**Background**

Shops, cafés, hotels and homes want background music and announcements from the ceiling without visible loudspeakers. Installers already cut 65 mm holes for small downlights. They need a small, round, passive recessed ceiling speaker that fits the same hole and looks like one of those lights. We expect to make 30,000 a year.

**Goals**

- Sound: at least 80 dB at 1 m for 2.83 V, with useful output down to 200 Hz.
- Amplifiers of 10 to 30 W, playing music with an 80 Hz high-pass filter.
- Rated impedance 6 ohm to IEC 60268-5, so never below 4.8 ohm.
- One person fits and removes it from below, by hand. Only the wires need a screwdriver.

**Constraints**

- Ceiling hole 65 mm, in practice up to 68 mm. Boards 9 to 25 mm thick.
- The fixing carries at least twice the speaker's weight in every such board.
- Visible diameter at most 90 mm, covering at least 5 mm of board all round when centred in the largest hole.
- At most 55 mm deep behind the ceiling's face once fitted.
- Mass at most 160 g.
- Two bare copper conductors, each up to 2.5 mm in diameter.
- A screwdriver pushes on the terminals with 50 N before fitting. A hand pushes on the middle of the front with 15 N.
- Damp rooms: splashes on the front must not reach the ceiling void.

We are a loudspeaker maker with woodwork, plastic and rubber moulding, machining, sheet-metal and wire work, casting, forging, welding, coil winding, finishing and assembly in house or close by. Regular suppliers provide magnets, fasteners, electrical parts, textiles, foils and adhesives.

The designer's answer:

**What the 65 mm hole leaves us**

Everything behind the visible rim must pass a 65 mm circle, with room for a fixing beside the drive unit. The main loads are the speaker's own weight (145 g, 1.4 N), a 50 N screwdriver push toward the room, a 15 N hand push toward the ceiling, and up to 65 N when a hand forces a spring against its mount. Depths below run rearward from the front face.

**1. The ceiling is the baffle**

Even a closed can that filled the 65 mm hole to the full 55 mm would hold only 183 cm³, driver included. The cone's effective radius is 19.6 mm, so its area is 12.1 cm². Air that small adds 142,000 × 0.00121² / 0.000183 = 1100 N/m to the suspension's 2600 N/m. Resonance would rise from about 177 Hz to at least 210 Hz, above the 200 Hz that we must reach. The back therefore stays open, and the front is sealed from the back.

**2. Springs, not screw clamps**

A screw-driven swing clamp needs a post about 8 mm wide. Between a 52.2 mm collar and the hole there is 6.4 mm, so the drive unit would have to shrink. The screws would also need a tool. Two torsion springs on ears behind the collar fit instead.

Each spring is one music wire: two coils, two long legs forming an arm, and a short loop. The board folds the loop into the hole while the hole's edge holds the arm up, which winds the coils. Above the board the arm swings out and presses down.

- Wire is 0.9 mm, on coils of 6.2 mm mean diameter with 3.7 turns. Two coils give 3.2 N·mm per degree.
- On a 12.5 mm board the arm stays wound by about 33°. At a 57 mm lever that is 1.9 N with stiff legs, and about 1.4 N once their flex is counted.
- A 25 mm board winds the spring by about 85° on the way through. With the legs' share taken off, each coil carries about 115 N·mm: 1.12 × 115 / 0.0716 = 1800 MPa, against a tensile strength of 2270 MPa for grade DH wire. That is 79%, about where a baked torsion spring begins to take a set, so it isn't shown that the arm springs back fully.
- 1 mm wire would clamp about half as hard again, but would see some 2000 MPa. At that stress it would take a set.

**3. One steel pressing carries everything**

The bezel is 0.91 mm DC01 steel: an 80 mm flange, a rim turned back to 4 mm, a collar and an inward lip. The ears are cut from the drawn cup's bottom and wiped up, so they need no joint. Each has a window with two facing tongues that hold the coils captive. A silicone lip 0.5 mm thick, glued behind the flange, stands 0.4 mm beyond the rim and bends down on the ceiling.

**4. A wire ring holds the driver**

Screws through the driver's flange would push the surround in by about 3.5 mm and cost a third of the cone's area. A 1.2 mm stainless spring ring needs only the flange's edge. Its two lobes stand 0.8 mm into slots in the collar. It also keeps a 1.25 mm EPDM seal squeezed to 1.0 mm. Closed-cell foam pads cover the slots.

**5. A neodymium motor for the mass limit**

A ferrite ring with the same flux, about 0.3 mWb at 0.25 T, needs some 1200 mm² and 9 mm of thickness. That is over 50 g, against 12.8 g for a 19 × 6 mm neodymium disc, and its larger steel parts would take the speaker past 160 g. The disc sits inside a steel pot, behind a 3.04 mm pole plate.

The winding has 96 turns of 0.20 mm copper-clad aluminium wire, 6.4 m long: 0.0274 × 6.36 / 0.0314 = 5.5 ohm. Copper wire of equal resistance would add about 0.4 g to 2.1 g of moving mass and cost some 1.5 dB in the same gap. The coil clears pot and pole plate by 0.25 mm a side.

With an estimated 4.1 N/A, the pressure at 1 m is 1.2 × 0.00121 × 4.1 × 2.83 / (6.28 × 5.5 × 0.0021) = 0.23 Pa, or 81.3 dB.

**6. Room for the stroke**

At 30 W the peak current is 3.3 A and the force 13.5 N. On 2.6 N/mm that would be 5.2 mm. The suspension stiffens and the coil leaves the gap, so we estimate 3.1 to 3.4 mm. The former meets the pot's floor after 4.0 mm. The surround's crest rests 3.0 mm behind the grille and moves about half as far as the cone.

**7. Wiring at the back**

A bought two-pole terminal strip with 2.8 mm bores stands on the chassis, held by one M2.5 screw. Two cast keys between its poles resist the screwdriver's torque. Leads run to two tags on a fibre board, and tinsel leads run on to the coil. The red lead passes through a resettable fuse, a 9.7 mm disc glued to the chassis between the tags.

**How each piece is made at 30,000 a year**

- Bezel: drawn, trimmed, pierced from the side and powder coated. It needs one thickness and generous bend radii.
- Chassis: die-cast A380 aluminium, with draft and with windows that the two die halves form without slides.
- Pot: cold forged and zinc plated, without undercuts. Pole plate: blanked and zinc plated.
- Springs and retaining ring: CNC wire forming. The springs are nickel plated and baked.
- Cone and dust cap: pressed aluminium foil. Former: wrapped foil with an open seam. Winding: wound on the former and baked.
- Spider: hot-pressed resin-treated cloth.
- Surround and rim lip (silicone) and seal: compression moulded with even walls.
- Grille: perforated, blanked, drawn and painted, with webs no thinner than the sheet.
- Tip plates and tags: stamped. Pads, tag board and the coil's paper collar: die cut.
- Bought: magnet, terminal strip, screw, heat-shrink sleeves, and the fuse with its leads on.

**Order of assembly**

1. Put the seal on the chassis. Glue magnet and pole plate into the pot with a centring gauge, then glue the pot into the chassis.
2. Stake on the tag board with its tags.
3. Centre the wound former on a shim. Glue on spider, cone and surround, solder the tinsel leads, pull the shim and fit the dust cap.
4. Charge the magnet in the finished driver. Fit the terminal strip, fuse, leads and sleeves.
5. Glue the rim lip into the bezel. Pass the driver into the bezel from the front, slightly aside while the tag board clears the lip. Press in the retaining ring, then the grille on tacky mastic.
6. Stick on the pads, hook in the springs and crimp on their tip plates.

**Check against the brief**

The model that follows still lacks the new springs asked for below; they and the fuse's trip current, still to be worked out, hold up its release.

- Sensitivity, 80 dB: to be tested; 81.3 dB estimated for the coil alone, and 80.1 dB behind a fuse of 0.8 ohm.
- 200 Hz: to be tested; resonance estimated at 177 Hz, set mostly by the spider's resin.
- 10 to 30 W music: to be tested. The coil bears only about 4 W continuously, by estimate. A howling or clipping amplifier can burn it in the ceiling void, so the red lead has a resettable fuse, which holds 0.65 A and trips at 1.3 A in a cool room. The coil's 4 W are only 0.85 A, so the chassis's heat has to make the fuse trip sooner. Its trip current at the chassis's temperature must be worked out before release; if that is above 0.85 A, we need another fuse or a coil that bears more heat. Tests must show that it lets music from a 30 W amplifier through, trips before the coil burns and adds no more than 0.8 ohm, which would leave 80.1 dB.
- Impedance, 4.8 ohm: met, 5.5 ohm from the wire alone.
- Fitting and removing by hand: to be tested. Folding an arm should take 1.8 to 4 N at its tip. The springs don't draw the speaker home, so the fitter pushes it until the rim touches.
- 65 mm hole: met; the widest fixed part that enters the hole is 56.2 mm, over the pads.
- Twice the weight: missed by the arms alone; friction is to be tested. On a 9 mm board the arms alone give about 1.3 N each, nearly twice the weight, but only 1.0 N each in a 68 mm hole. Friction of the loops in the hole should raise the total to over four times in a 65 mm hole. In a 68 mm hole the arms hold 2.0 N of the 2.85 N needed, and shaking can undo friction. More turns and a narrower angle between arm and loop, both to be worked out, must make up the rest with less stress at 25 mm.
- Diameter, at most 90 mm, and cover, at least 5 mm: met, 80 mm, with 6 mm of cover when centred in a 68 mm hole.
- Depth, at most 55 mm: met, 48.5 mm behind the ceiling's face.
- Mass, at most 160 g: met, 145 g.
- Conductors, up to 2.5 mm: met, 2.8 mm bores.
- 50 N and 15 N pushes: to be tested. Shear in the retaining ring is only 50 / (4 × 1.13) = 11 MPa, but the lobes' hold in the slots needs proof.
- Splashes: to be tested. Felt would soak through, so the pads are closed-cell foam. The rim has a thin rubber lip, since even arms that hold twice the weight have only 1.4 N to spare, too little to squeeze a foam ring. Bending the lip down to the rim takes about 0.2 N, by estimate; on a 9 mm board with a 68 mm hole the present arms spare 2.0 - 1.4 = 0.6 N. How well the lip seals on a rough ceiling has to be tested.

The light clamp comes from wire kept thin for a 25 mm board; the new springs must raise it. Loud bass may make the rim buzz on a hard, uneven ceiling. A side push of some 10 N can shift the speaker in its hole. Both stay open, and the new springs' clamp has to be worked out against them too. The springs depend on grade DH wire; plainer spring steel would take a set.

design.py (build123d, millimetres) builds the pieces and their assembly, and ends with product, the parts list, where each made piece names the folder of its shop programs. Its other words: bodies: what moves as one, the first standing still; joins: how the copies of a body hold; joints: a tree, each at 0 in the pose drawn; after: joints that move first; holds_by: the pair that keeps a setting, or hand, or load; flexible: thin and springy; stops: copies that meet at the end of a range; cables: drawn only; order: each copy with the way it comes from, and how far; show: about six seconds of the product at work; stands: false if it is held, hung or bolted down; mounted: what a wall, door or bench holds; set: formed after fitting; comes_out: pulls right out; slack: loose by nature, but captive; flexes: a piece that bends as the hinge; slings: cloth or cord fast to two bodies; in_place: wound, tied or threaded where it sits; yearly: how many are made in a year; spec: the ratings, loads, sizes and flows of such a product.

FILE: design.py
"""Recessed ceiling speaker. Round pieces stand on the speaker's axis, z, which runs rearward from the bezel's face."""
from math import acos, cos, degrees, hypot, radians, sin, tan

from build123d import *


# Bezel
SHEET = 0.91
BEZEL_R, RIM_Z = 40, 4
COLLAR_R, COLLAR_Z = 26.1, 12.3
BORE_R = COLLAR_R - SHEET
LIP_R = 23.3
DRAW_R = 2  # middle of the sheet, at rim, collar and lip
EAR_W, EAR_Z, EAR_CORNER, EAR_LEAN = 24.6, 33.3, 2, 0.6
EAR_ROOT = COLLAR_Z - SHEET / 2 - DRAW_R
NOTCH_Y, NOTCH_W, NOTCH_Z, NOTCH_H = 13, 3, 12.5, 5.6
WINDOW_W, WINDOW_Z0, WINDOW_Z1 = 18, 20.9, 30.7
TONGUE_W, TONGUE_L = 3.4, 4

# Springs: angles lean outward from the speaker's axis
PIVOT_X, PIVOT_Z = 23.2, 24.8  # the coils bear on the outer face of their tongues
WIRE, WIRE_BEND_R = 0.9, 2  # the thickest gauge that springs back from a 25 mm board
COIL_R, COIL_PITCH = 3.1, WIRE + 0.02
ARM_Y = 7.7
ARM = [(15, -7), (44, 36)]  # length and angle, from the coil outward
LOOP = [(16, 56), (9.3, 81)]  # opened a little from the arm, so that thick boards wind the coils less
COIL_WRAP = 3.5 * 360 + LOOP[0][1] - ARM[0][1]
LOOP_Y = ARM_Y - COIL_PITCH * COIL_WRAP / 360
TIP_T, TIP_L, HEM_W = 0.38, 10, 4.5
HEM_OPEN, HEM_SHUT = (WIRE + 0.15, 180), (WIRE - 0.04, 189)  # gap and angle, as stamped and as crimped

# Pads: ovals of self-adhesive closed-cell foam on the collar, over its slots; one edge is pressed into the corner with the flange
PAD_T, PAD_L, PAD_W = 2, 24, 10
PAD_R, PAD_Z = COLLAR_R + PAD_T / 2, SHEET + PAD_W / 2

# Rim lip: its foot is glued behind the flange; free, it stands 0.4 beyond the rim, just clear of the springs' loops as they swing
RIM_LIP_T = 0.5
RIM_LIP = [(33, SHEET + RIM_LIP_T / 2), (35, SHEET + RIM_LIP_T / 2), (38.4, 4.25)]

# Chassis
WALL_DRAFT, CAST_R, KNEE_R, END_R = 1.2, 0.6, 1.5, 1
SEAL_T, SEAL_FIT = 1.25, 1  # free and fitted: 20% squeeze
RING_R, RING_IN_R = BORE_R - SEAL_FIT, 21.3
RING_Z0, RING_Z1 = 7, COLLAR_Z - SHEET - SEAL_FIT
FLANGE_R, FLANGE_Z0, FLANGE_Z1 = BORE_R - 0.25, 6.2, 7.8  # centres the surround, and bears on the retaining ring
RING_CORNER = DRAW_R - SHEET / 2 - SEAL_FIT
LEDGE_R, LEDGE_Z0, LEDGE_Z1 = 20.2, 19.8, 23
STEP_R, STEP_Z = 17.2, 25
CUP_R0, CUP_R1, BACK_Z = 15.8, 15.3, 38.5
RIB_R0, RIB_R1, RIB_Z, RIB_W = 17.3, 16.7, 26.3, 2.4
SPINE = [(RIB_R0, RIB_Z), (RIB_R1, BACK_Z), (CUP_R1 - 1, BACK_Z)]  # crest of ribs and struts, along the cup
RIB_ANGLES = [45 + 90 * quarter + side for quarter in range(4) for side in (-17, 0, 17)]
STRUT_W, STRUT_R, STRUT_KNEE = 9.2, 22.8, (21.8, 21.2)
SEAT_KNEE = (21.6, 24)  # the lower strut runs on, under the tag board
PEG_R, PEG_D, PEG_HEAD_D, PEG_HEAD_H = 20.1, 2, 3.2, 0.7  # staked over the tag board
SPRUE_D = 3.4  # drilled away with the screw hole's countersink
RECESS_R, RECESS_Z = 13, 37.9
PLINTH_W, PLINTH_L, PLINTH_Z = 14.5, 17, 39.5
KEY_W, KEY_L, KEY_H, KEY_Y = 1.15, 4.5, 2, 5.3  # between the block's poles, against the screwdriver's torque
LEDGE_IN_R, SHELF_Z, FLOOR_Z, SEAT_R, BOSS_R = 17.7, 21.4, 36, 11.8, 3.5

# Retaining ring: a wire ring in the bore, whose two lobes spring into slots under the pads
CLIP_D, CLIP_GAP, CLIP_FREE = 1.2, 24, 6  # its gap, and how much further it stands open when free, in degrees
CLIP_R, CLIP_Z = BORE_R - CLIP_D / 2, FLANGE_Z0 - CLIP_D / 2
LOBE_H, LOBE_R = 0.8, 6
LOBE_ANGLE = degrees(acos((CLIP_R - LOBE_R) / (CLIP_R - LOBE_R + LOBE_H)))
LOBE_FLANK = (CLIP_R - LOBE_R) * tan(radians(LOBE_ANGLE))
SLOT_L, SLOT_W = 15, 1.5

# Motor: 4.1 N/A on 2.1 g of moving mass gives over 81 dB at 2.83 V and 1 m, before the fuse takes its share
POT_R, POT_BORE_R, POT_Z0, POT_FLOOR, POT_PLAY = 13.7, 11.25, 22, 3.4, 0.15
PLATE_R, PLATE_T = 9.7, 3.04
MAGNET_R, MAGNET_T, MAGNET_SEAT = 9.5, 6, 0.5  # the seat in the pot's floor centres it
MAGNET_Z = POT_Z0 + PLATE_T
POT_FLOOR_Z = MAGNET_Z + MAGNET_T - MAGNET_SEAT
POT_Z1 = POT_FLOOR_Z + POT_FLOOR

# Voice coil: 96 turns, 6.4 m, 5.5 ohm, centred in the gap on a shim
GLUE, NECK_PLAY = 0.03, 0.1
STRAND, ENAMEL, LAYERS, LAYER_TURNS = 0.2, 0.015, 4, 24  # the conductor, and its enamel and bonding coat, good to 180 C
STRAND_PITCH = STRAND + 2 * ENAMEL
WINDING_L = STRAND_PITCH * (LAYER_TURNS + 1)
WINDING_Z = POT_Z0 + (PLATE_T - WINDING_L) / 2
FORMER_R, FORMER_T, FORMER_Z0, FORMER_Z1, SEAM = 10.05, 0.1, 11.9, 26.5, 0.4
VENT_D, VENT_Z, VENT_ANGLES = 2.5, 19, (-135, -90, -45, 45, 90, 135)  # from -y; they let the air out from under the dust cap
PAPER_T, PAPER_Z0, PAPER_Z1 = 0.1, 13.5, 17.5
PAPER_R = FORMER_R + GLUE + PAPER_T
STROKE, BOTTOMING, TAUT = 2, POT_FLOOR_Z - FORMER_Z1, 5.3  # in music; back to the pot's floor; out until the surround is taut. 30 W moves it 3.2

# Diaphragm and suspension
FOIL = 0.1
CONE_R, CONE_SLOPE, NECK_L = 17.5, 34, 1.4
CAP_R, CAP_T, CAP_BRIM, CAP_SLOPE = 12.1, 0.13, 1.2, 42
ROLL_T = 0.5  # the thinnest wall of rubber that fills the mould
ROLL_AT, ROLL_R = 19.6, 1.9
SURROUND_R, SURROUND_IN_R = 23.6, 15.8  # it laps the chassis ring by 1.6 and the cone by 1.8
CLOTH, SPIDER_R, SPIDER_Z = 0.3, 18, 16.5
HUB_R, HUB_L = PAPER_R + GLUE + CLOTH / 2, 1
FOOT_R = LEDGE_R - 0.15  # 1.7 of glue land; the spider finds its place from the coil, not from the struts
WAVES, WAVE_SLOPE = 3, 75  # 1 deep

# Grille
GRILLE_T, GRILLE_Z0, GRILLE_BEND_R = 0.61, 0.4, 1
GRILLE_R, GRILLE_Z1 = BORE_R - 0.2, CLIP_Z - CLIP_D / 2  # its skirt stands on the retaining ring
HOLE_D, HOLE_PITCH, FIELD_R = 1.5, 2.15, 21

# Tag board and leads
BOARD_R0, BOARD_R1, BOARD_T, BOARD_ARC = 17.5, 24, 1, 66
TAG_R, TAG_ANGLE = 22.4, 21  # the tails stand 2 clear of the chassis, for their solder
TAGS = [Rot(0, 0, side * TAG_ANGLE) * Pos(0, -TAG_R) for side in (1, -1)]  # plus, minus
TAG_T, BLADE_W, BLADE_L, TAIL_W, TAIL_L, STAKE = 0.46, 4.4, 6, 2.4, 4.5, 0.4
TAG_HOLES = [((0, BLADE_L - 2.2), 1.6), ((0, 1.2 - TAIL_L), 0.9)]  # for lead and tinsel
SLEEVE_W, SLEEVE_H, SLEEVE_L, SLEEVE_T = 5.2, 3.2, 7.5, 0.45
LEAD_D = 1.8
TINSEL_D = 0.6
FUSE_D, FUSE_T = 9.7, 3.2  # a disc on the strut between the tags, where the chassis warms it
LEADS = {"red": [[(3, -13.5, 44.5), (-1, -17.5, 43.5), (-2.5, -18.4, 40.5), (-2.5, -18.4, 36.6)],
                 [(2.5, -18.4, 36.6), (3, -18.8, 40.5), (5.4, -19.8, 42.5), (7.6, -20.7, 39.5)]],
         "black": [[(-5, -13, 47.5), (-6, -17, 50), (-7, -19.5, 43)]]}  # their bights; the fuse parts the red lead in two

# Terminal block: two poles of a standard 8 mm pitch strip
POLE_PITCH, POLE_W, BLOCK_L, BLOCK_H = 8, 6.6, 16.5, 7.4
TOWER_Y, TOWER_D, WELL_D, TOWER_H = 3.6, 5.8, 3.7, 5.6
ENTRY_Z, ENTRY_W, BORE_D, WEB_W = 3.6, 4, 2.8, 4.2
INSERT_W, INSERT_L, INSERT_H = 4, 11.4, 5.4
SCREW_D, SCREW_PITCH, SCREW_L, HEAD_D = 2.5, 0.45, 12, 4.5  # ISO 4762 M2.5
CLAMP_L, CLAMP_TRAVEL = 5, 2.5
POLES = [(side * POLE_PITCH / 2, 0) for side in (1, -1)]
WELLS = [(x, side * TOWER_Y) for x, _ in POLES for side in (1, -1)]
INSERT_Z = ENTRY_Z - INSERT_W / 2

ON_BASE = (Align.CENTER, Align.CENTER, Align.MIN)


def revolved(points, radii=()):
    """A solid of revolution through (r, z) corners; radii round all but the first and the last."""
    with BuildPart() as body:
        with BuildSketch(Plane.XZ):
            with BuildLine():
                FilletPolyline(*points, radius=radii or [0] * (len(points) - 2))
                Line(points[-1], points[0])
            make_face()
        revolve()
    return body.part


def shell(line, thickness):
    """A round wall of even thickness about a middle line in (r, z)."""
    with BuildPart() as wall:
        with BuildSketch(Plane.XZ):
            trace(line, line_width=thickness)
            split(bisect_by=Plane.YZ)
        revolve()
    return wall.part


def way(angle):
    return Vector(sin(radians(angle)), 0, cos(radians(angle)))


def bezel_line():
    t = SHEET / 2
    corners = [(BEZEL_R - t, RIM_Z), (BEZEL_R - t, t), (COLLAR_R - t, t), (COLLAR_R - t, COLLAR_Z - t), (LIP_R, COLLAR_Z - t)]
    return FilletPolyline(*corners, radius=DRAW_R)


def ear_cutouts():
    """Window and relief notches of an ear, and the retaining ring's slot below it, in (y, z)."""
    with BuildSketch() as cut:
        with Locations((0, (WINDOW_Z0 + WINDOW_Z1) / 2)):
            Rectangle(WINDOW_W, WINDOW_Z1 - WINDOW_Z0)
        with Locations((0, PIVOT_Z)), GridLocations(WINDOW_W - TONGUE_L, 0, 2, 1):
            Rectangle(TONGUE_L, TONGUE_W, mode=Mode.SUBTRACT)
        fillet(cut.vertices(), 0.5)
        with Locations((0, NOTCH_Z)), GridLocations(2 * NOTCH_Y, 0, 2, 1):
            SlotOverall(NOTCH_H, NOTCH_W, rotation=90)
        with Locations((0, CLIP_Z + (SLOT_W - CLIP_D) / 2)):
            SlotOverall(SLOT_L, SLOT_W)
    return cut.sketch


def ear_cone(r):
    """The ears lean in a little from a collar face of radius r."""
    return revolved([(0, EAR_ROOT), (r, EAR_ROOT), (r - EAR_LEAN, EAR_Z), (0, EAR_Z)])


def make_bezel():
    ring, cutouts, wall = shell(bezel_line(), SHEET), ear_cutouts(), ear_cone(COLLAR_R) - ear_cone(BORE_R)
    with BuildPart() as ears:
        with BuildSketch(Plane.YZ) as outline:
            Rectangle(EAR_W, EAR_Z, align=(Align.CENTER, Align.MIN))
            fillet(outline.vertices().group_by(Axis.Y)[-1], EAR_CORNER)
        extrude(amount=BEZEL_R, both=True)
        add(wall, mode=Mode.INTERSECT)
    with BuildPart() as bezel:
        add(ring)
        with Locations((0, 0, EAR_ROOT)):  # the ears are cut from the cup's bottom and wiped straight
            Box(2 * BEZEL_R, EAR_W, COLLAR_Z, align=ON_BASE, mode=Mode.SUBTRACT)
        add(ears.part)
        with BuildSketch(Plane.YZ):
            add(cutouts)
        extrude(amount=BEZEL_R, both=True, mode=Mode.SUBTRACT)
    return bezel.part


def spring_leg(steps, side, y):
    """Corners of a leg that leaves the coil on its outer (1) or inner (-1) side."""
    corners = [way(steps[0][1] + 90 * side) * COIL_R + Vector(0, y, 0)]
    for length, angle in steps:
        corners.append(corners[-1] + way(angle) * length)
    return corners


def make_spring():
    """One wire about the pivot, y: arm, coil, loop, coil, arm."""
    steps = 32
    angles = [COIL_WRAP * k / steps for k in range(steps + 1)]
    with BuildPart() as spring:
        with BuildLine() as path:
            for side in (1, -1):
                FilletPolyline(*spring_leg(ARM, 1, side * ARM_Y), radius=WIRE_BEND_R)
                helix = [way(ARM[0][1] + 90 + angle) * COIL_R + Vector(0, side * (ARM_Y - COIL_PITCH * angle / 360), 0) for angle in angles]
                for k in range(0, steps, 2):
                    ThreePointArc(*helix[k:k + 3])
            FilletPolyline(*spring_leg(LOOP, -1, LOOP_Y), *spring_leg(LOOP, -1, -LOOP_Y)[::-1], radius=WIRE_BEND_R)
        wire = path.wire()
        with BuildSketch(Plane(wire @ 0, z_dir=wire % 0)):
            Circle(WIRE / 2)
        sweep(path=wire)
    return spring.part


def hem_leg(gap, angle):
    """The straight part of a tip plate's hem; open or shut, the hem takes the same length of strip."""
    return HEM_W + radians(HEM_SHUT[1]) * (HEM_SHUT[0] + TIP_T) / 2 - radians(angle) * (gap + TIP_T) / 2


def make_tip_plate(hem=HEM_SHUT):
    """Both edges are folded over the arm's legs, and crimped down onto the plate."""
    gap, angle = hem
    r = (gap + TIP_T) / 2
    with BuildPart() as plate:
        with BuildSketch():
            with BuildLine():
                Line((-r, -ARM_Y), (-r, ARM_Y))
                for side in (1, -1):
                    fold = JernArc((-r, side * ARM_Y), (0, side), r, -side * angle)
                    PolarLine(fold @ 1, hem_leg(*hem), direction=fold % 1)
            trace(line_width=TIP_T)
        extrude(amount=-TIP_L)
    return plate.part


def make_rim_lip():
    return shell(FilletPolyline(*RIM_LIP, radius=0.5), RIM_LIP_T)


def make_pad():
    """An oval, wrapped round the collar: its cut edge stands square to the collar's face."""
    with BuildPart() as pad:
        for x in (COLLAR_R - 2 * PAD_T, COLLAR_R + 2 * PAD_T):
            with BuildSketch(Plane.YZ.offset(x)):
                SlotOverall(2 * x * tan(PAD_L / 2 / PAD_R), PAD_W)
        loft()
        Cylinder(COLLAR_R + PAD_T, 2 * PAD_W, mode=Mode.INTERSECT)
        Cylinder(COLLAR_R, 2 * PAD_W, mode=Mode.SUBTRACT)
    return pad.part


def chassis_room():
    """The hollow of the chassis: pot seat, spider ledge, and the cone's room as far as the ring."""
    floor = [(0, POT_Z1), (BOSS_R, POT_Z1), (BOSS_R + 0.3, FLOOR_Z), (SEAT_R - 0.3, FLOOR_Z), (SEAT_R, POT_Z1)]
    wall = [(POT_R + POT_PLAY, POT_Z1), (POT_R + POT_PLAY + 0.5, SHELF_Z), (LEDGE_IN_R - 0.3, SHELF_Z), (LEDGE_IN_R, LEDGE_Z0)]
    mouth = [(LEDGE_R, LEDGE_Z0), (RING_IN_R, RING_Z1), (RING_IN_R + 0.3, RING_Z0), (SURROUND_R + 0.15, RING_Z0), (SURROUND_R + 0.2, FLANGE_Z0), (0, FLANGE_Z0)]
    return revolved(floor + wall + mouth, [CAST_R] * 8 + [0] * 5)


def drafted(width, root_z):
    """A slab on +x that narrows from root_z to the back of the chassis."""
    with BuildPart() as slab:
        with BuildSketch(Plane.XY.offset(root_z)):
            Rectangle(BEZEL_R, width, align=(Align.MIN, Align.CENTER))
        extrude(amount=BACK_Z - root_z, taper=WALL_DRAFT)
    return slab.part


def chassis_rib():
    root_z = LEDGE_Z1 - 0.5
    slab = drafted(RIB_W, root_z)
    with BuildPart() as rib:
        with BuildSketch(Plane.XZ) as side:
            Polygon((LEDGE_R - 0.3, root_z), *SPINE, (POT_R, root_z), align=None)
            fillet(side.vertices().sort_by_distance(SPINE[0])[0], KNEE_R)
            fillet(side.vertices().sort_by_distance(SPINE[1])[0], END_R)
        extrude(amount=RIB_W, both=True)
        add(slab, mode=Mode.INTERSECT)
        fillet([edge for edge in rib.edges() if edge.center().X > CUP_R0 and edge.bounding_box().size.Z > 2], CAST_R)
    return rib.part


def chassis_strut(knee):
    return revolved([(STRUT_R, RING_Z1), knee, *SPINE, (POT_R, RING_Z1)], [KNEE_R, KNEE_R, END_R, 0]) & drafted(STRUT_W, RING_Z1)


def make_chassis(tapped=True, staked=True):
    cup = revolved([(0, LEDGE_Z0), (LEDGE_R, LEDGE_Z0), (LEDGE_R - 0.15, LEDGE_Z1), (STEP_R + 0.2, LEDGE_Z1), (STEP_R, STEP_Z), (CUP_R0, STEP_Z),
                    (CUP_R1, BACK_Z), (RECESS_R, BACK_Z), (RECESS_R - 0.5, RECESS_Z), (0, RECESS_Z)], [0, 0.4, 0.5, 0.5, 0.5, 0, 0.5, 0.5])
    ring = revolved([(0, FLANGE_Z0), (FLANGE_R, FLANGE_Z0), (FLANGE_R - 0.05, FLANGE_Z1), (RING_R + 0.05, FLANGE_Z1), (RING_R, RING_Z1), (0, RING_Z1)], [0, 0, 0, RING_CORNER])
    struts = [Rot(0, 0, angle) * chassis_strut(SEAT_KNEE if angle == 270 else STRUT_KNEE) for angle in range(0, 360, 90)]
    rib, room, seat = chassis_rib(), chassis_room(), sector(BOARD_R0 - 0.03, RING_R, BOARD_ARC + 2)
    with BuildPart() as chassis:
        add([cup, ring])
        add(struts)
        with Locations(*[Rot(0, 0, angle) for angle in RIB_ANGLES]):
            add(rib)
        add(room, mode=Mode.SUBTRACT)
        with BuildSketch(Plane.XY.offset(RECESS_Z)):  # plinth of the terminal block
            RectangleRounded(PLINTH_W, PLINTH_L, 0.8)
        extrude(amount=PLINTH_Z - RECESS_Z, taper=5)
        with BuildSketch(Plane.XY.offset(PLINTH_Z)):
            with GridLocations(0, 2 * KEY_Y, 1, 2):
                SlotOverall(KEY_L, KEY_W, rotation=90)
        extrude(amount=KEY_H, taper=WALL_DRAFT)
        with BuildSketch(Plane.XY.offset(LEDGE_Z1)):  # flat seat of the tag board
            add(seat)
        extrude(amount=RIB_Z + KNEE_R - LEDGE_Z1, taper=-WALL_DRAFT, mode=Mode.SUBTRACT)
        with Locations((0, -PEG_R, LEDGE_Z1)):
            Cylinder(PEG_D / 2, BOARD_T + (0 if staked else PEG_HEAD_H * (PEG_HEAD_D / PEG_D)**2), align=ON_BASE)
        if staked:
            with Locations((0, -PEG_R, LEDGE_Z1 + BOARD_T)):
                Cylinder(PEG_HEAD_D / 2, PEG_HEAD_H, align=ON_BASE)
        if tapped:
            with Locations((0, 0, PLINTH_Z)):
                CounterSinkHole(SCREW_D / 2, SPRUE_D / 2 + 0.1, counter_sink_angle=90)
    return chassis.part


def seal_line():
    r, z = RING_R + SEAL_T / 2, RING_Z1 + SEAL_T / 2
    return FilletPolyline((r, FLANGE_Z1 + 0.3), (r, z), (STRUT_R + 0.1, z), radius=RING_CORNER + SEAL_T / 2)


def make_seal():
    return shell(seal_line(), SEAL_T)


def clip_runs():
    """The retaining ring from one end to the other: (radius, angle) of each arc; a straight flank lies between two arcs."""
    end, lobe = (CLIP_R, 90 - CLIP_GAP / 2 - LOBE_ANGLE), (LOBE_R, 2 * LOBE_ANGLE)
    return [end, lobe, (CLIP_R, 180 - 2 * LOBE_ANGLE), lobe, end]


def clip_line():
    first, *rest = clip_runs()
    with BuildLine() as line:
        arc = CenterArc((0, 0), first[0], CLIP_GAP / 2 - 90, first[1])
        for r, angle in rest:
            flank = PolarLine(arc @ 1, LOBE_FLANK, direction=arc % 1)
            arc = JernArc(flank @ 1, flank % 1, r, angle)
    return line.wire()


def make_retaining_ring():
    wire = clip_line()
    with BuildPart() as ring:
        with BuildSketch(Plane(wire @ 0, z_dir=wire % 0)):
            Circle(CLIP_D / 2)
        sweep(path=wire)
    return ring.part


def pot_outline():
    seat = [(0, POT_FLOOR_Z + MAGNET_SEAT), (MAGNET_R + 0.05, POT_FLOOR_Z + MAGNET_SEAT), (MAGNET_R + 0.1, POT_FLOOR_Z)]
    return [*seat, (POT_BORE_R - 0.3, POT_FLOOR_Z), (POT_BORE_R, POT_FLOOR_Z - 0.3), (POT_BORE_R, POT_Z0), (POT_R - 0.3, POT_Z0), (POT_R, POT_Z0 + 0.3),
            (POT_R, POT_Z1 - 0.5), (POT_R - 0.5, POT_Z1), (0, POT_Z1)]


def make_pot():
    return revolved(pot_outline())


def make_pole_plate():
    with BuildPart() as plate:
        Cylinder(PLATE_R, PLATE_T, align=ON_BASE)
    return plate.part


def make_magnet():
    with BuildPart() as magnet:
        Cylinder(MAGNET_R, MAGNET_T, align=ON_BASE)
        chamfer(magnet.edges().filter_by(GeomType.CIRCLE), 0.2)
    return magnet.part

def wrap(r, thickness, z0, z1):
    """A strip wrapped into a tube, its seam at +y."""
    with BuildPart() as tube:
        with BuildSketch(Plane.XY.offset(z0)):
            Circle(r)
            Circle(r - thickness, mode=Mode.SUBTRACT)
            Rectangle(SEAM, 2 * r, align=(Align.CENTER, Align.MIN), mode=Mode.SUBTRACT)
        extrude(amount=z1 - z0)
    return tube.part


def make_former():
    tube = wrap(FORMER_R, FORMER_T, FORMER_Z0, FORMER_Z1)
    with BuildPart() as former:
        add(tube)
        with Locations(*[Rot(0, 0, angle) * Pos(0, -FORMER_R, VENT_Z) for angle in VENT_ANGLES]):
            Cylinder(VENT_D / 2, 1, rotation=(90, 0, 0), mode=Mode.SUBTRACT)
    return former.part


def make_coil_collar():
    """Paper that keeps the winding's ends and their joints off the former."""
    return wrap(PAPER_R, PAPER_T, PAPER_Z0, PAPER_Z1)


def make_winding():
    with BuildPart() as winding:
        with BuildSketch():
            Circle(FORMER_R + GLUE + LAYERS * STRAND_PITCH)
            Circle(FORMER_R + GLUE, mode=Mode.SUBTRACT)
        extrude(amount=WINDING_L)
    return winding.part


def on_cone(r, thickness=-FOIL):
    """(r, z) of the middle of a layer that lies on the cone's front; without a thickness, of the cone itself."""
    return r, RING_Z0 + (CONE_R - r) * tan(radians(CONE_SLOPE)) - (FOIL + thickness) / 2 / cos(radians(CONE_SLOPE))


def cone_line():
    r, z = on_cone(FORMER_R + NECK_PLAY + FOIL / 2)
    return FilletPolyline(on_cone(CONE_R), (r, z), (r, z + NECK_L), radius=0.8)


def make_cone():
    return shell(cone_line(), FOIL)


def cap_line():
    with BuildLine() as line:
        brim = PolarLine(on_cone(CAP_R, CAP_T), CAP_BRIM, 180 - CONE_SLOPE)
        fold = JernArc(brim @ 1, brim % 1, 0.6, CONE_SLOPE + CAP_SLOPE)
        JernArc(fold @ 1, fold % 1, (fold @ 1).X / sin(radians(CAP_SLOPE)), -CAP_SLOPE)
    return line.wire()

def make_dust_cap():
    return shell(cap_line(), CAP_T)


def surround_line():
    """A conical lip on the cone, a half roll, and a flat land on the chassis."""
    inner, outer, z = ROLL_AT - ROLL_R, ROLL_AT + ROLL_R, RING_Z0 - ROLL_T / 2
    top = z - ROLL_R - 0.6
    corners = [on_cone(SURROUND_IN_R, ROLL_T), on_cone(inner, ROLL_T), (inner, top), (outer, top), (outer, z), (SURROUND_R, z)]
    return FilletPolyline(*corners, radius=[0.5, ROLL_R - 0.05, ROLL_R - 0.05, 0.45])


def make_surround():
    return shell(surround_line(), ROLL_T)


def spider_line():
    """Hub, waves of even arcs, the cup's wall, and a flat foot."""
    wave_r = (SPIDER_R - HUB_R) / (2 + (4 * WAVES - 2) * sin(radians(WAVE_SLOPE)))
    turns = [90 + WAVE_SLOPE, *[2 * WAVE_SLOPE] * (2 * WAVES - 2), 90 + WAVE_SLOPE]
    with BuildLine() as line:
        last = Line((HUB_R, SPIDER_Z - HUB_L), (HUB_R, SPIDER_Z))
        for k, turn in enumerate(turns):
            last = JernArc(last @ 1, last % 1, wave_r, turn if k % 2 else -turn)
        FilletPolyline(last @ 1, (SPIDER_R, LEDGE_Z0 - CLOTH / 2), (FOOT_R, LEDGE_Z0 - CLOTH / 2), radius=0.35)
    return line.wire()


def make_spider():
    return shell(spider_line(), CLOTH)


def grille_line():
    r, z = GRILLE_R - GRILLE_T / 2, GRILLE_Z0 + GRILLE_T / 2
    return FilletPolyline((0, z), (r, z), (r, GRILLE_Z1), radius=GRILLE_BEND_R)


def grille_holes():
    n = int(FIELD_R / HOLE_PITCH * 1.5)
    grid = [(HOLE_PITCH * (i + j % 2 / 2), HOLE_PITCH * j * sin(radians(60))) for i in range(-n, n) for j in range(-n, n)]
    return [at for at in grid if hypot(*at) <= FIELD_R]


def make_grille():
    dish = shell(grille_line(), GRILLE_T)
    with BuildPart() as grille:
        add(dish)
        with BuildSketch():
            with Locations(*grille_holes()):
                Circle(HOLE_D / 2)
        extrude(amount=GRILLE_Z1, mode=Mode.SUBTRACT)
    return grille.part


def sector(r0, r1, arc):
    """Part of a ring, about -y."""
    with BuildSketch() as face:
        with BuildLine():
            CenterArc((0, 0), (r0 + r1) / 2, -90 - arc / 2, arc)
        trace(line_width=r1 - r0)
    return face.sketch


def board_outline():
    with BuildSketch() as face:
        add(sector(BOARD_R0, BOARD_R1, BOARD_ARC))
        fillet(face.vertices(), 0.8)
    return face.sketch


def make_tag_board():
    outline = board_outline()
    with BuildPart() as board:
        with BuildSketch():
            add(outline)
            with Locations(*TAGS):
                Rectangle(TAIL_W + 0.05, TAG_T + 0.05, mode=Mode.SUBTRACT)
            with Locations((0, -PEG_R)):
                Circle(PEG_D / 2 + 0.05, mode=Mode.SUBTRACT)
        extrude(amount=BOARD_T)
    return board.part


def tag_outline():
    with BuildSketch() as face:
        Rectangle(BLADE_W, BLADE_L, align=(Align.CENTER, Align.MIN))
        Rectangle(TAIL_W, TAIL_L, align=(Align.CENTER, Align.MAX))
        fillet([v for v in face.vertices() if abs(v.Y) > 1], 0.8)
    return face.sketch


def make_tag(staked=True):
    """Its shoulders stand on z = 0."""
    outline = tag_outline()
    with BuildPart() as tag:
        with BuildSketch(Plane.XZ):
            add(outline)
            for at, d in TAG_HOLES:
                with Locations(at):
                    Circle(d / 2, mode=Mode.SUBTRACT)
        extrude(amount=TAG_T / 2, both=True)
        if staked:  # the tail is spread under the board
            with Locations((0, 0, -BOARD_T)):
                Box(TAIL_W + 2 * STAKE, TAG_T, STAKE, align=(Align.CENTER, Align.CENTER, Align.MAX))
    return tag.part


def make_sleeve():
    with BuildPart() as sleeve:
        with BuildSketch():
            SlotOverall(SLEEVE_W, SLEEVE_H)
            SlotOverall(SLEEVE_W - 2 * SLEEVE_T, SLEEVE_H - 2 * SLEEVE_T, mode=Mode.SUBTRACT)
        extrude(amount=SLEEVE_L)
    return sleeve.part


def make_fuse():
    with BuildPart() as fuse:
        Cylinder(FUSE_D / 2, FUSE_T, rotation=(90, 0, 0))
        fillet(fuse.edges().filter_by(GeomType.CIRCLE), 0.8)
    return fuse.part


def make_terminal_block():
    with BuildPart() as block:
        with Locations(*POLES):
            Box(POLE_W, BLOCK_L, BLOCK_H, align=ON_BASE)
        fillet(block.edges(), 0.5)
        Box(2 * POLE_PITCH - 0.4, WEB_W, BLOCK_H, align=ON_BASE)  # web, cut through the next fixing holes
        with GridLocations(POLE_PITCH + 0.7, 0, 3, 1):
            Cylinder(SCREW_D / 2 + 0.1, BLOCK_H, align=ON_BASE, mode=Mode.SUBTRACT)
        with BuildSketch(Plane.XY.offset(BLOCK_H - 0.5)):
            with Locations(*WELLS):
                Circle(TOWER_D / 2 + 0.1)
        extrude(amount=TOWER_H + 0.5, taper=1.5)
        fillet(block.edges().group_by(Axis.Z)[-1], 0.3)
        with Locations((0, 0, INSERT_Z)):
            with Locations(*POLES):
                Box(INSERT_W, INSERT_L, INSERT_H, align=ON_BASE, mode=Mode.SUBTRACT)
            with Locations((0, 0, INSERT_H)), Locations(*WELLS):
                Cylinder(WELL_D / 2, 2 * TOWER_H, align=ON_BASE, mode=Mode.SUBTRACT)
        for side in (1, -1):  # wire entries
            with BuildSketch(Plane((0, side * BLOCK_L / 2, ENTRY_Z), x_dir=(1, 0, 0), z_dir=(0, side, 0))):
                with Locations(*POLES):
                    RectangleRounded(ENTRY_W, ENTRY_W, 1)
            extrude(amount=(INSERT_L - BLOCK_L) / 2, taper=9, mode=Mode.SUBTRACT)
    return block.part


def make_terminal_insert():
    with BuildPart() as insert:
        Box(INSERT_W, INSERT_L, INSERT_H, align=ON_BASE)
        with Locations((0, 0, INSERT_W / 2)):
            Cylinder(BORE_D / 2, INSERT_L, rotation=(90, 0, 0), mode=Mode.SUBTRACT)
            with GridLocations(0, 2 * TOWER_Y, 1, 2):
                Cylinder(SCREW_D / 2, INSERT_H, align=ON_BASE, mode=Mode.SUBTRACT)
    return insert.part


def make_terminal_screw():
    """Its tip is at z = 0."""
    with BuildPart() as screw:
        Cylinder(SCREW_D / 2, CLAMP_L, align=ON_BASE)
        chamfer(screw.edges().sort_by(Axis.Z)[0], 0.6)
        with Locations((0, 0, CLAMP_L)):
            Cylinder(WELL_D / 2 - 0.1, 1.8, align=ON_BASE)
        with Locations((0, 0, CLAMP_L + 1)):
            Box(WELL_D, 0.6, 1, align=ON_BASE, mode=Mode.SUBTRACT)
    return screw.part


def make_block_screw():
    with BuildPart() as screw:
        Cylinder(HEAD_D / 2, SCREW_D, align=ON_BASE)
        Cylinder(SCREW_D / 2, SCREW_L, align=(Align.CENTER, Align.CENTER, Align.MAX))
        with BuildSketch(Plane.XY.offset(SCREW_D)):
            RegularPolygon(1, 6, major_radius=False)
        extrude(amount=-1.3, mode=Mode.SUBTRACT)
    return screw.part


UNIT = Pos(0, 0, BEZEL_R) * Rot(90, 0, 0)
EARS = [UNIT * Rot(0, 0, turn) for turn in (0, 180)]
PIVOTS = [ear * Pos(PIVOT_X, 0, PIVOT_Z) for ear in EARS]
TIP = Pos(spring_leg(ARM, 1, 0)[-1]) * Rot(0, ARM[1][1], 0)
BOARD_BACK = UNIT * Pos(0, 0, LEDGE_Z1 + BOARD_T)
BLOCK = UNIT * Pos(0, 0, PLINTH_Z)
STRUT_LEAN = degrees((RIB_R1 - RIB_R0) / (BACK_Z - RIB_Z))  # the fuse lies along the strut's crest
FUSE = UNIT * Pos(0, -(RIB_R0 + RIB_R1) / 2 - GLUE, (RIB_Z + BACK_Z) / 2) * Rot(STRUT_LEAN, 0, 0) * Pos(0, -FUSE_T / 2, 0)

if __name__ == "__main__":
    spring, tip_plate, pad, tag, sleeve = make_spring(), make_tip_plate(), make_pad(), make_tag(), make_sleeve()
    insert, terminal_screw = make_terminal_insert(), make_terminal_screw()
    assembly = Compound(children=[
        UNIT * make_bezel(),  # Bezel-1
        *[pivot * spring for pivot in PIVOTS],  # Spring
        *[pivot * TIP * tip_plate for pivot in PIVOTS],  # Tip plate
        *[ear * Pos(0, 0, PAD_Z) * pad for ear in EARS],  # Pad
        UNIT * make_chassis(),  # Chassis-1
        UNIT * make_seal(),  # Seal-1
        UNIT * Pos(0, 0, CLIP_Z) * make_retaining_ring(),  # Retaining ring-1
        UNIT * make_pot(),  # Pot-1
        UNIT * Pos(0, 0, MAGNET_Z) * make_magnet(),  # Magnet-1
        UNIT * Pos(0, 0, POT_Z0) * make_pole_plate(),  # Pole plate-1
        UNIT * make_former(),  # Former-1
        UNIT * make_coil_collar(),  # Coil collar-1
        UNIT * Pos(0, 0, WINDING_Z) * make_winding(),  # Winding-1
        UNIT * make_spider(),  # Spider-1
        UNIT * make_cone(),  # Cone-1
        UNIT * make_surround(),  # Surround-1
        UNIT * make_dust_cap(),  # Dust cap-1
        UNIT * make_grille(),  # Grille-1
        UNIT * Pos(0, 0, LEDGE_Z1) * make_tag_board(),  # Tag board-1
        *[BOARD_BACK * place * tag for place in TAGS],  # Tag
        *[BOARD_BACK * place * sleeve for place in TAGS],  # Sleeve
        BLOCK * make_terminal_block(),  # Terminal block-1
        *[BLOCK * Pos(x, y, INSERT_Z) * insert for x, y in POLES],  # Terminal insert
        *[BLOCK * Pos(x, y, ENTRY_Z + (BORE_D / 2 if y > 0 else 0)) * terminal_screw for x, y in WELLS],  # Terminal screw
        BLOCK * Pos(0, 0, BLOCK_H) * make_block_screw(),  # Block screw-1
        UNIT * make_rim_lip(),  # Rim lip-1
        FUSE * make_fuse(),  # Fuse-1
    ])


def point(x, y, z, place=UNIT):
    return list((place * Pos(x, y, z)).position)


def wiring(tag, pole, colour, bights):
    """From a pole of the block to its tag, on by tinsel to the former, and along the former into the winding."""
    blade, bore, radial = BOARD_BACK * tag, BLOCK * Pos(*pole, ENTRY_Z), UNIT * Rot(tag.orientation)
    joint_r, joint_z = PAPER_R + TINSEL_D / 2, PAPER_Z0 + 2 * TINSEL_D
    runs = [[point(*at) for at in bight] for bight in bights]
    runs[0] = [point(0, 1 - TOWER_Y, 0, bore), point(0, -BLOCK_L / 2 - 1, 0, bore), *runs[0]]
    runs[-1] = [*runs[-1], point(0, 0, SLEEVE_L + 1, blade), point(0, 0, TAG_HOLES[0][0][1], blade)]
    tinsel = [point(0, 0, TAG_HOLES[1][0][1], blade), point(0, 1 - TAG_R, joint_z + 1, radial), point(0, -CONE_R, joint_z - 1.5, radial)]
    joint = ["cone", point(0, -joint_r, joint_z, radial)]
    return [*[{"d": LEAD_D, "finish": f"{colour} plastic", "through": [["frame", at] for at in run]} for run in runs],
            {"d": TINSEL_D, "finish": "copper", "through": [*[["frame", at] for at in tinsel], joint]},
            {"d": STRAND, "finish": "copper", "through": [joint, ["cone", point(0, -joint_r, WINDING_Z, radial)]]}]


REAR, FRONT = [0, -1, 0], [0, 1, 0]
STRIP = "screw terminal strip, 2 poles, 8 mm pitch, 6 A"
SIDES = [("right", 1, 1), ("left", 2, -1)]
CLAMPS = [("plus clamp", 1), ("minus clamp", 3)]  # the screws that take the amplifier's wires
CLAMP_TURN = 360 * CLAMP_TRAVEL / SCREW_PITCH
# An unloaded spring swings freely on its tongues, from the ear's rear bar to the flange. As the speaker is pushed up,
# the board folds the loop into the hole while the hole's edge holds the arm back: that winds the coils tighter.
# It is pushed home by hand. Then the arms press on the board and carry the speaker, and the loops grip the hole's wall.
SWING, WIND_UP = 103, 85  # loop in the 65 mm hole; most that the coils are wound, on the way through a 25 mm board
ON_BOARD = 33  # arm at rest on a 12.5 mm board

product = {
    "name": "Recessed ceiling speaker",
    "yearly": 30000,
    "pieces": {
        "Bezel": {"folder": "bezel", "material": "steel DC01", "finish": "white paint"},
        "Spring": {"folder": "spring", "material": "spring steel", "finish": "nickel", "flexible": True},  # music wire, EN 10270-1 DH, 2270 MPa
        "Tip plate": {"folder": "tip_plate", "material": "steel DC01", "finish": "nickel", "set": True},
        "Pad": {"folder": "pad", "material": "rubber EPDM", "finish": "black rubber"},  # closed-cell foam
        "Chassis": {"folder": "chassis", "material": "aluminium A380", "finish": "aluminium", "set": True},
        "Seal": {"folder": "seal", "material": "rubber EPDM", "finish": "black rubber"},
        "Retaining ring": {"folder": "retaining_ring", "material": "stainless spring steel 301", "finish": "stainless steel", "flexible": True},
        "Pot": {"folder": "pot", "material": "cold-heading steel C10C", "finish": "zinc steel"},
        "Magnet": {"bought": "neodymium disc magnet 19 x 6, N48H (120 C), nickel plated, uncharged", "material": "NdFeB", "finish": "nickel", "grams": 12.8},
        "Pole plate": {"folder": "pole_plate", "material": "steel DC01", "finish": "zinc steel"},
        "Former": {"folder": "former", "material": "aluminium 1050-H14", "finish": "aluminium"},
        "Coil collar": {"folder": "coil_collar", "material": "card", "finish": "#b89868 card"},
        "Winding": {"folder": "winding", "material": "aluminium 1050-H14", "finish": "copper"},  # enamelled copper-clad aluminium
        "Spider": {"folder": "spider", "material": "fabric", "finish": "#c8702c fabric"},  # set with resin, so that it springs
        "Cone": {"folder": "cone", "material": "aluminium 1050-H14", "finish": "aluminium"},
        "Surround": {"folder": "surround", "material": "silicone", "finish": "#d0d0d0 rubber"},  # silicone rubber, 60 Shore A
        "Dust cap": {"folder": "dust_cap", "material": "aluminium 1050-H14", "finish": "aluminium"},
        "Grille": {"folder": "grille", "material": "steel DC01", "finish": "white paint"},
        "Tag board": {"folder": "tag_board", "material": "card", "finish": "black card"},  # vulcanised fibre
        "Tag": {"folder": "tag", "material": "brass C260", "finish": "tin", "set": True},
        "Sleeve": {"bought": "heat-shrink sleeve 4.8 mm", "material": "PVC", "finish": "grey plastic", "flexible": True},
        "Terminal block": {"bought": STRIP, "material": "PA6", "finish": "#f0eee4 plastic"},
        "Terminal insert": {"bought": STRIP, "material": "brass C360", "finish": "brass",
                            "threads": [{"male": False, "d": SCREW_D, "pitch": SCREW_PITCH, "from": [0, y, INSERT_H], "to": [0, y, INSERT_W / 2]} for y in (TOWER_Y, -TOWER_Y)]},
        "Terminal screw": {"bought": STRIP, "material": "cold-heading steel C10C", "finish": "zinc steel",
                           "threads": [{"male": True, "d": SCREW_D, "pitch": SCREW_PITCH, "from": [0, 0, CLAMP_L], "to": [0, 0, 0]}]},
        "Block screw": {"bought": "ISO4762 M2.5x12", "finish": "zinc steel"},
        "Rim lip": {"folder": "rim_lip", "material": "silicone", "finish": "#d0d0d0 rubber"},  # silicone rubber, 40 Shore A
        "Fuse": {"bought": "resettable fuse, 9.7 mm disc, 60 V, holds 0.65 A, trips at 1.3 A, with insulated red leads", "material": "PA6", "finish": "#e0b030 plastic"},  # a polymer disc in epoxy
    },
    "bodies": {
        "frame": ["Bezel-1"],
        "cone": ["Former-1", "Coil collar-1", "Winding-1", "Cone-1", "Dust cap-1"],
        **{f"{side} spring": [f"Spring-{n}"] for side, n, _ in SIDES},
        **{name: [f"Terminal screw-{n}"] for name, n in CLAMPS},
        **{f"{side} tip": [f"Tip plate-{n}"] for side, n, _ in SIDES},
    },
    "joins": [
        ["Magnet-1", "Pot-1", "glue"], ["Pole plate-1", "Magnet-1", "glue"], ["Pot-1", "Chassis-1", "glue"],
        ["Winding-1", "Former-1", "glue"],  # the wire's own bonding coat, baked
        ["Block screw-1", "Chassis-1", "glue"],  # thread locker
        ["Coil collar-1", "Former-1", "glue"], ["Cone-1", "Former-1", "glue"], ["Dust cap-1", "Cone-1", "glue"],
        ["Spider-1", "Chassis-1", "glue"], ["Spider-1", "Coil collar-1", "glue"],
        ["Surround-1", "Chassis-1", "glue"], ["Surround-1", "Cone-1", "glue"],  # neutral-cure silicone adhesive
        ["Chassis-1", "Tag board-1", "stake"], ["Tag board-1", "Chassis-1", "glue"],
        ["Seal-1", "Chassis-1", "press"], ["Seal-1", "Bezel-1", "press"], ["Retaining ring-1", "Bezel-1", "snap"],
        ["Grille-1", "Bezel-1", "glue"],  # a tacky mastic that lets go again
        ["Rim lip-1", "Bezel-1", "glue"], ["Fuse-1", "Chassis-1", "glue"],  # neutral-cure silicone adhesive
        *[join for n in (1, 2) for join in ([f"Tip plate-{n}", f"Spring-{n}", "crimp"], [f"Pad-{n}", "Bezel-1", "glue"], [f"Tag-{n}", "Tag board-1", "stake"])],
        *[[f"Sleeve-{n}", f"Tag-{n}", "clamp"] for n in (1, 2)],  # shrunk on over the solder joint
    ],
    "joints": [
        # Nothing slides: spider and surround guide the cone and return it, and the winding's force moves it
        {"name": "cone", "type": "slide", "on": "frame", "moves": "cone", "at": point(0, 0, SPIDER_Z), "axis": FRONT, "range": [-BOTTOMING, TAUT], "holds_by": "load"},
        *[{"name": f"{side} swing", "type": "hinge", "on": "frame", "moves": f"{side} spring", "at": point(sign * PIVOT_X, 0, PIVOT_Z), "axis": [0, 0, sign],
           "slack": True} for side, n, sign in SIDES],
        # The arm is the spring's own two long legs: they turn with the tip plate, while the loop stays
        *[{"name": f"{side} arm", "type": "hinge", "on": f"{side} spring", "moves": f"{side} tip", "at": point(sign * PIVOT_X, 0, PIVOT_Z), "axis": [0, 0, -sign],
           "range": [0, WIND_UP], "flexes": f"Spring-{n}", "after": {f"{side} swing": SWING}} for side, n, sign in SIDES],
        *[{"name": name, "type": "screw", "on": "frame", "moves": name, "at": point(*WELLS[n - 1], ENTRY_Z, BLOCK), "axis": FRONT, "pitch": SCREW_PITCH,
           "range": [0, CLAMP_TURN], "comes_out": True} for name, n in CLAMPS],
    ],
    "stops": [{"joint": "cone", "at": -BOTTOMING, "between": ["Former-1", "Pot-1"]}],
    # Both are springs, 2.6 N/mm together, that stiffen and so end the stroke either way
    "slings": [["Spider-1", "frame", "cone"], ["Surround-1", "frame", "cone"]],
    "cables": [cable for tag, pole, lead in zip(TAGS, POLES, LEADS.items()) for cable in wiring(tag, pole, *lead)],
    "order": [
        {"put": ["Bezel-1"]},
        {"put": ["Rim lip-1"], "from": REAR, "travel": 40},
        {"group": "driver", "steps": [
            {"put": ["Chassis-1"]},
            {"put": ["Seal-1"], "from": REAR, "travel": 40},
            # A ring gauge in the gap centres the pole plate until the glue has set; the magnet is charged in the finished driver
            {"group": "motor", "steps": [{"put": ["Pot-1"]}, {"put": ["Magnet-1"], "from": FRONT, "travel": 15}, {"put": ["Pole plate-1"], "from": FRONT, "travel": 10}]},
            {"put": ["@motor"], "from": FRONT, "travel": 35},
            {"group": "tags", "steps": [{"put": ["Tag board-1"]}, {"put": ["Tag-1", "Tag-2"], "from": REAR, "travel": 10}]},
            {"put": ["@tags"], "from": REAR, "travel": 25},
            # The collar is wrapped onto the former, not slid on
            {"group": "voice coil", "steps": [{"put": ["Former-1"]}, {"put": ["Winding-1"], "in_place": "wound"}, {"put": ["Coil collar-1"], "from": FRONT, "travel": 10}]},
            {"put": ["@voice coil"], "from": FRONT, "travel": 25},
            *[{"put": [name], "from": FRONT, "travel": 20} for name in ("Spider-1", "Cone-1", "Surround-1", "Dust cap-1")],
            {"put": ["Terminal block-1", "Terminal insert-1", "Terminal insert-2", *[f"Terminal screw-{n}" for n in range(1, 5)]], "from": REAR, "travel": 15},
            {"put": ["Block screw-1"], "from": REAR, "travel": 20},
            {"put": ["Fuse-1"], "from": [0, 0, -1], "travel": 15},
            {"put": ["Sleeve-1", "Sleeve-2"], "from": REAR, "travel": 30},
        ]},
        {"put": ["@driver"], "path": [[0, 10.5, 0], [0, 0, 1], [0, 50, 0]]},  # a little aside, while the tag board passes the lip
        {"put": ["Retaining ring-1"], "from": FRONT, "travel": 10},  # pressed in against the seal until its lobes spring out
        {"put": ["Grille-1"], "from": FRONT, "travel": 10},
        *[step for side, n, sign in SIDES for step in (
            {"put": [f"Pad-{n}"], "from": [sign, -1, 0], "travel": 25},
            {"put": [f"Spring-{n}"], "from": [sign, 0, 0], "travel": 25},  # one coil is hooked on its tongue, the other sprung over its own
            {"put": [f"Tip plate-{n}"], "from": [sign * way(ARM[1][1]).X, -way(ARM[1][1]).Z, 0], "travel": 15})],
    ],

    "show": [
        {"move": {name: CLAMP_TURN / 2 for name, _ in CLAMPS}, "seconds": 0.8},
        {"move": {"right swing": SWING, "left swing": SWING, "right arm": WIND_UP, "left arm": WIND_UP}, "seconds": 1.6},
        {"move": {"right arm": ON_BOARD, "left arm": ON_BOARD}, "seconds": 0.7},
        *[{"move": {"cone": to}, "seconds": 0.25} for to in (STROKE, -STROKE) * 3 + (0,)],
        {"move": {"right swing": 0, "left swing": 0, "right arm": 0, "left arm": 0}, "seconds": 1.2},
    ],
    "spec": {"watts": 30, "size": [None, None, 2 * BEZEL_R], "grams": 145,  # watts: the largest amplifier, cut off below 80 Hz; the coil bears 4 W for good
             "loads": [{"on": "Bezel-1", "newtons": 65, "way": [-1, 0, 0], "at": point(PIVOT_X, ARM_Y, PIVOT_Z)},  # a hand that forces a spring against its ear
                       {"on": "Grille-1", "newtons": 15, "way": REAR},  # a hand's share of the push into the ceiling
                       {"on": "Terminal block-1", "newtons": 50, "way": FRONT}]},  # a screwdriver
    "stands": False,
    "mounted": ["Bezel-1"],  # pushed home by hand, its rim is kept on the ceiling by the springs
}
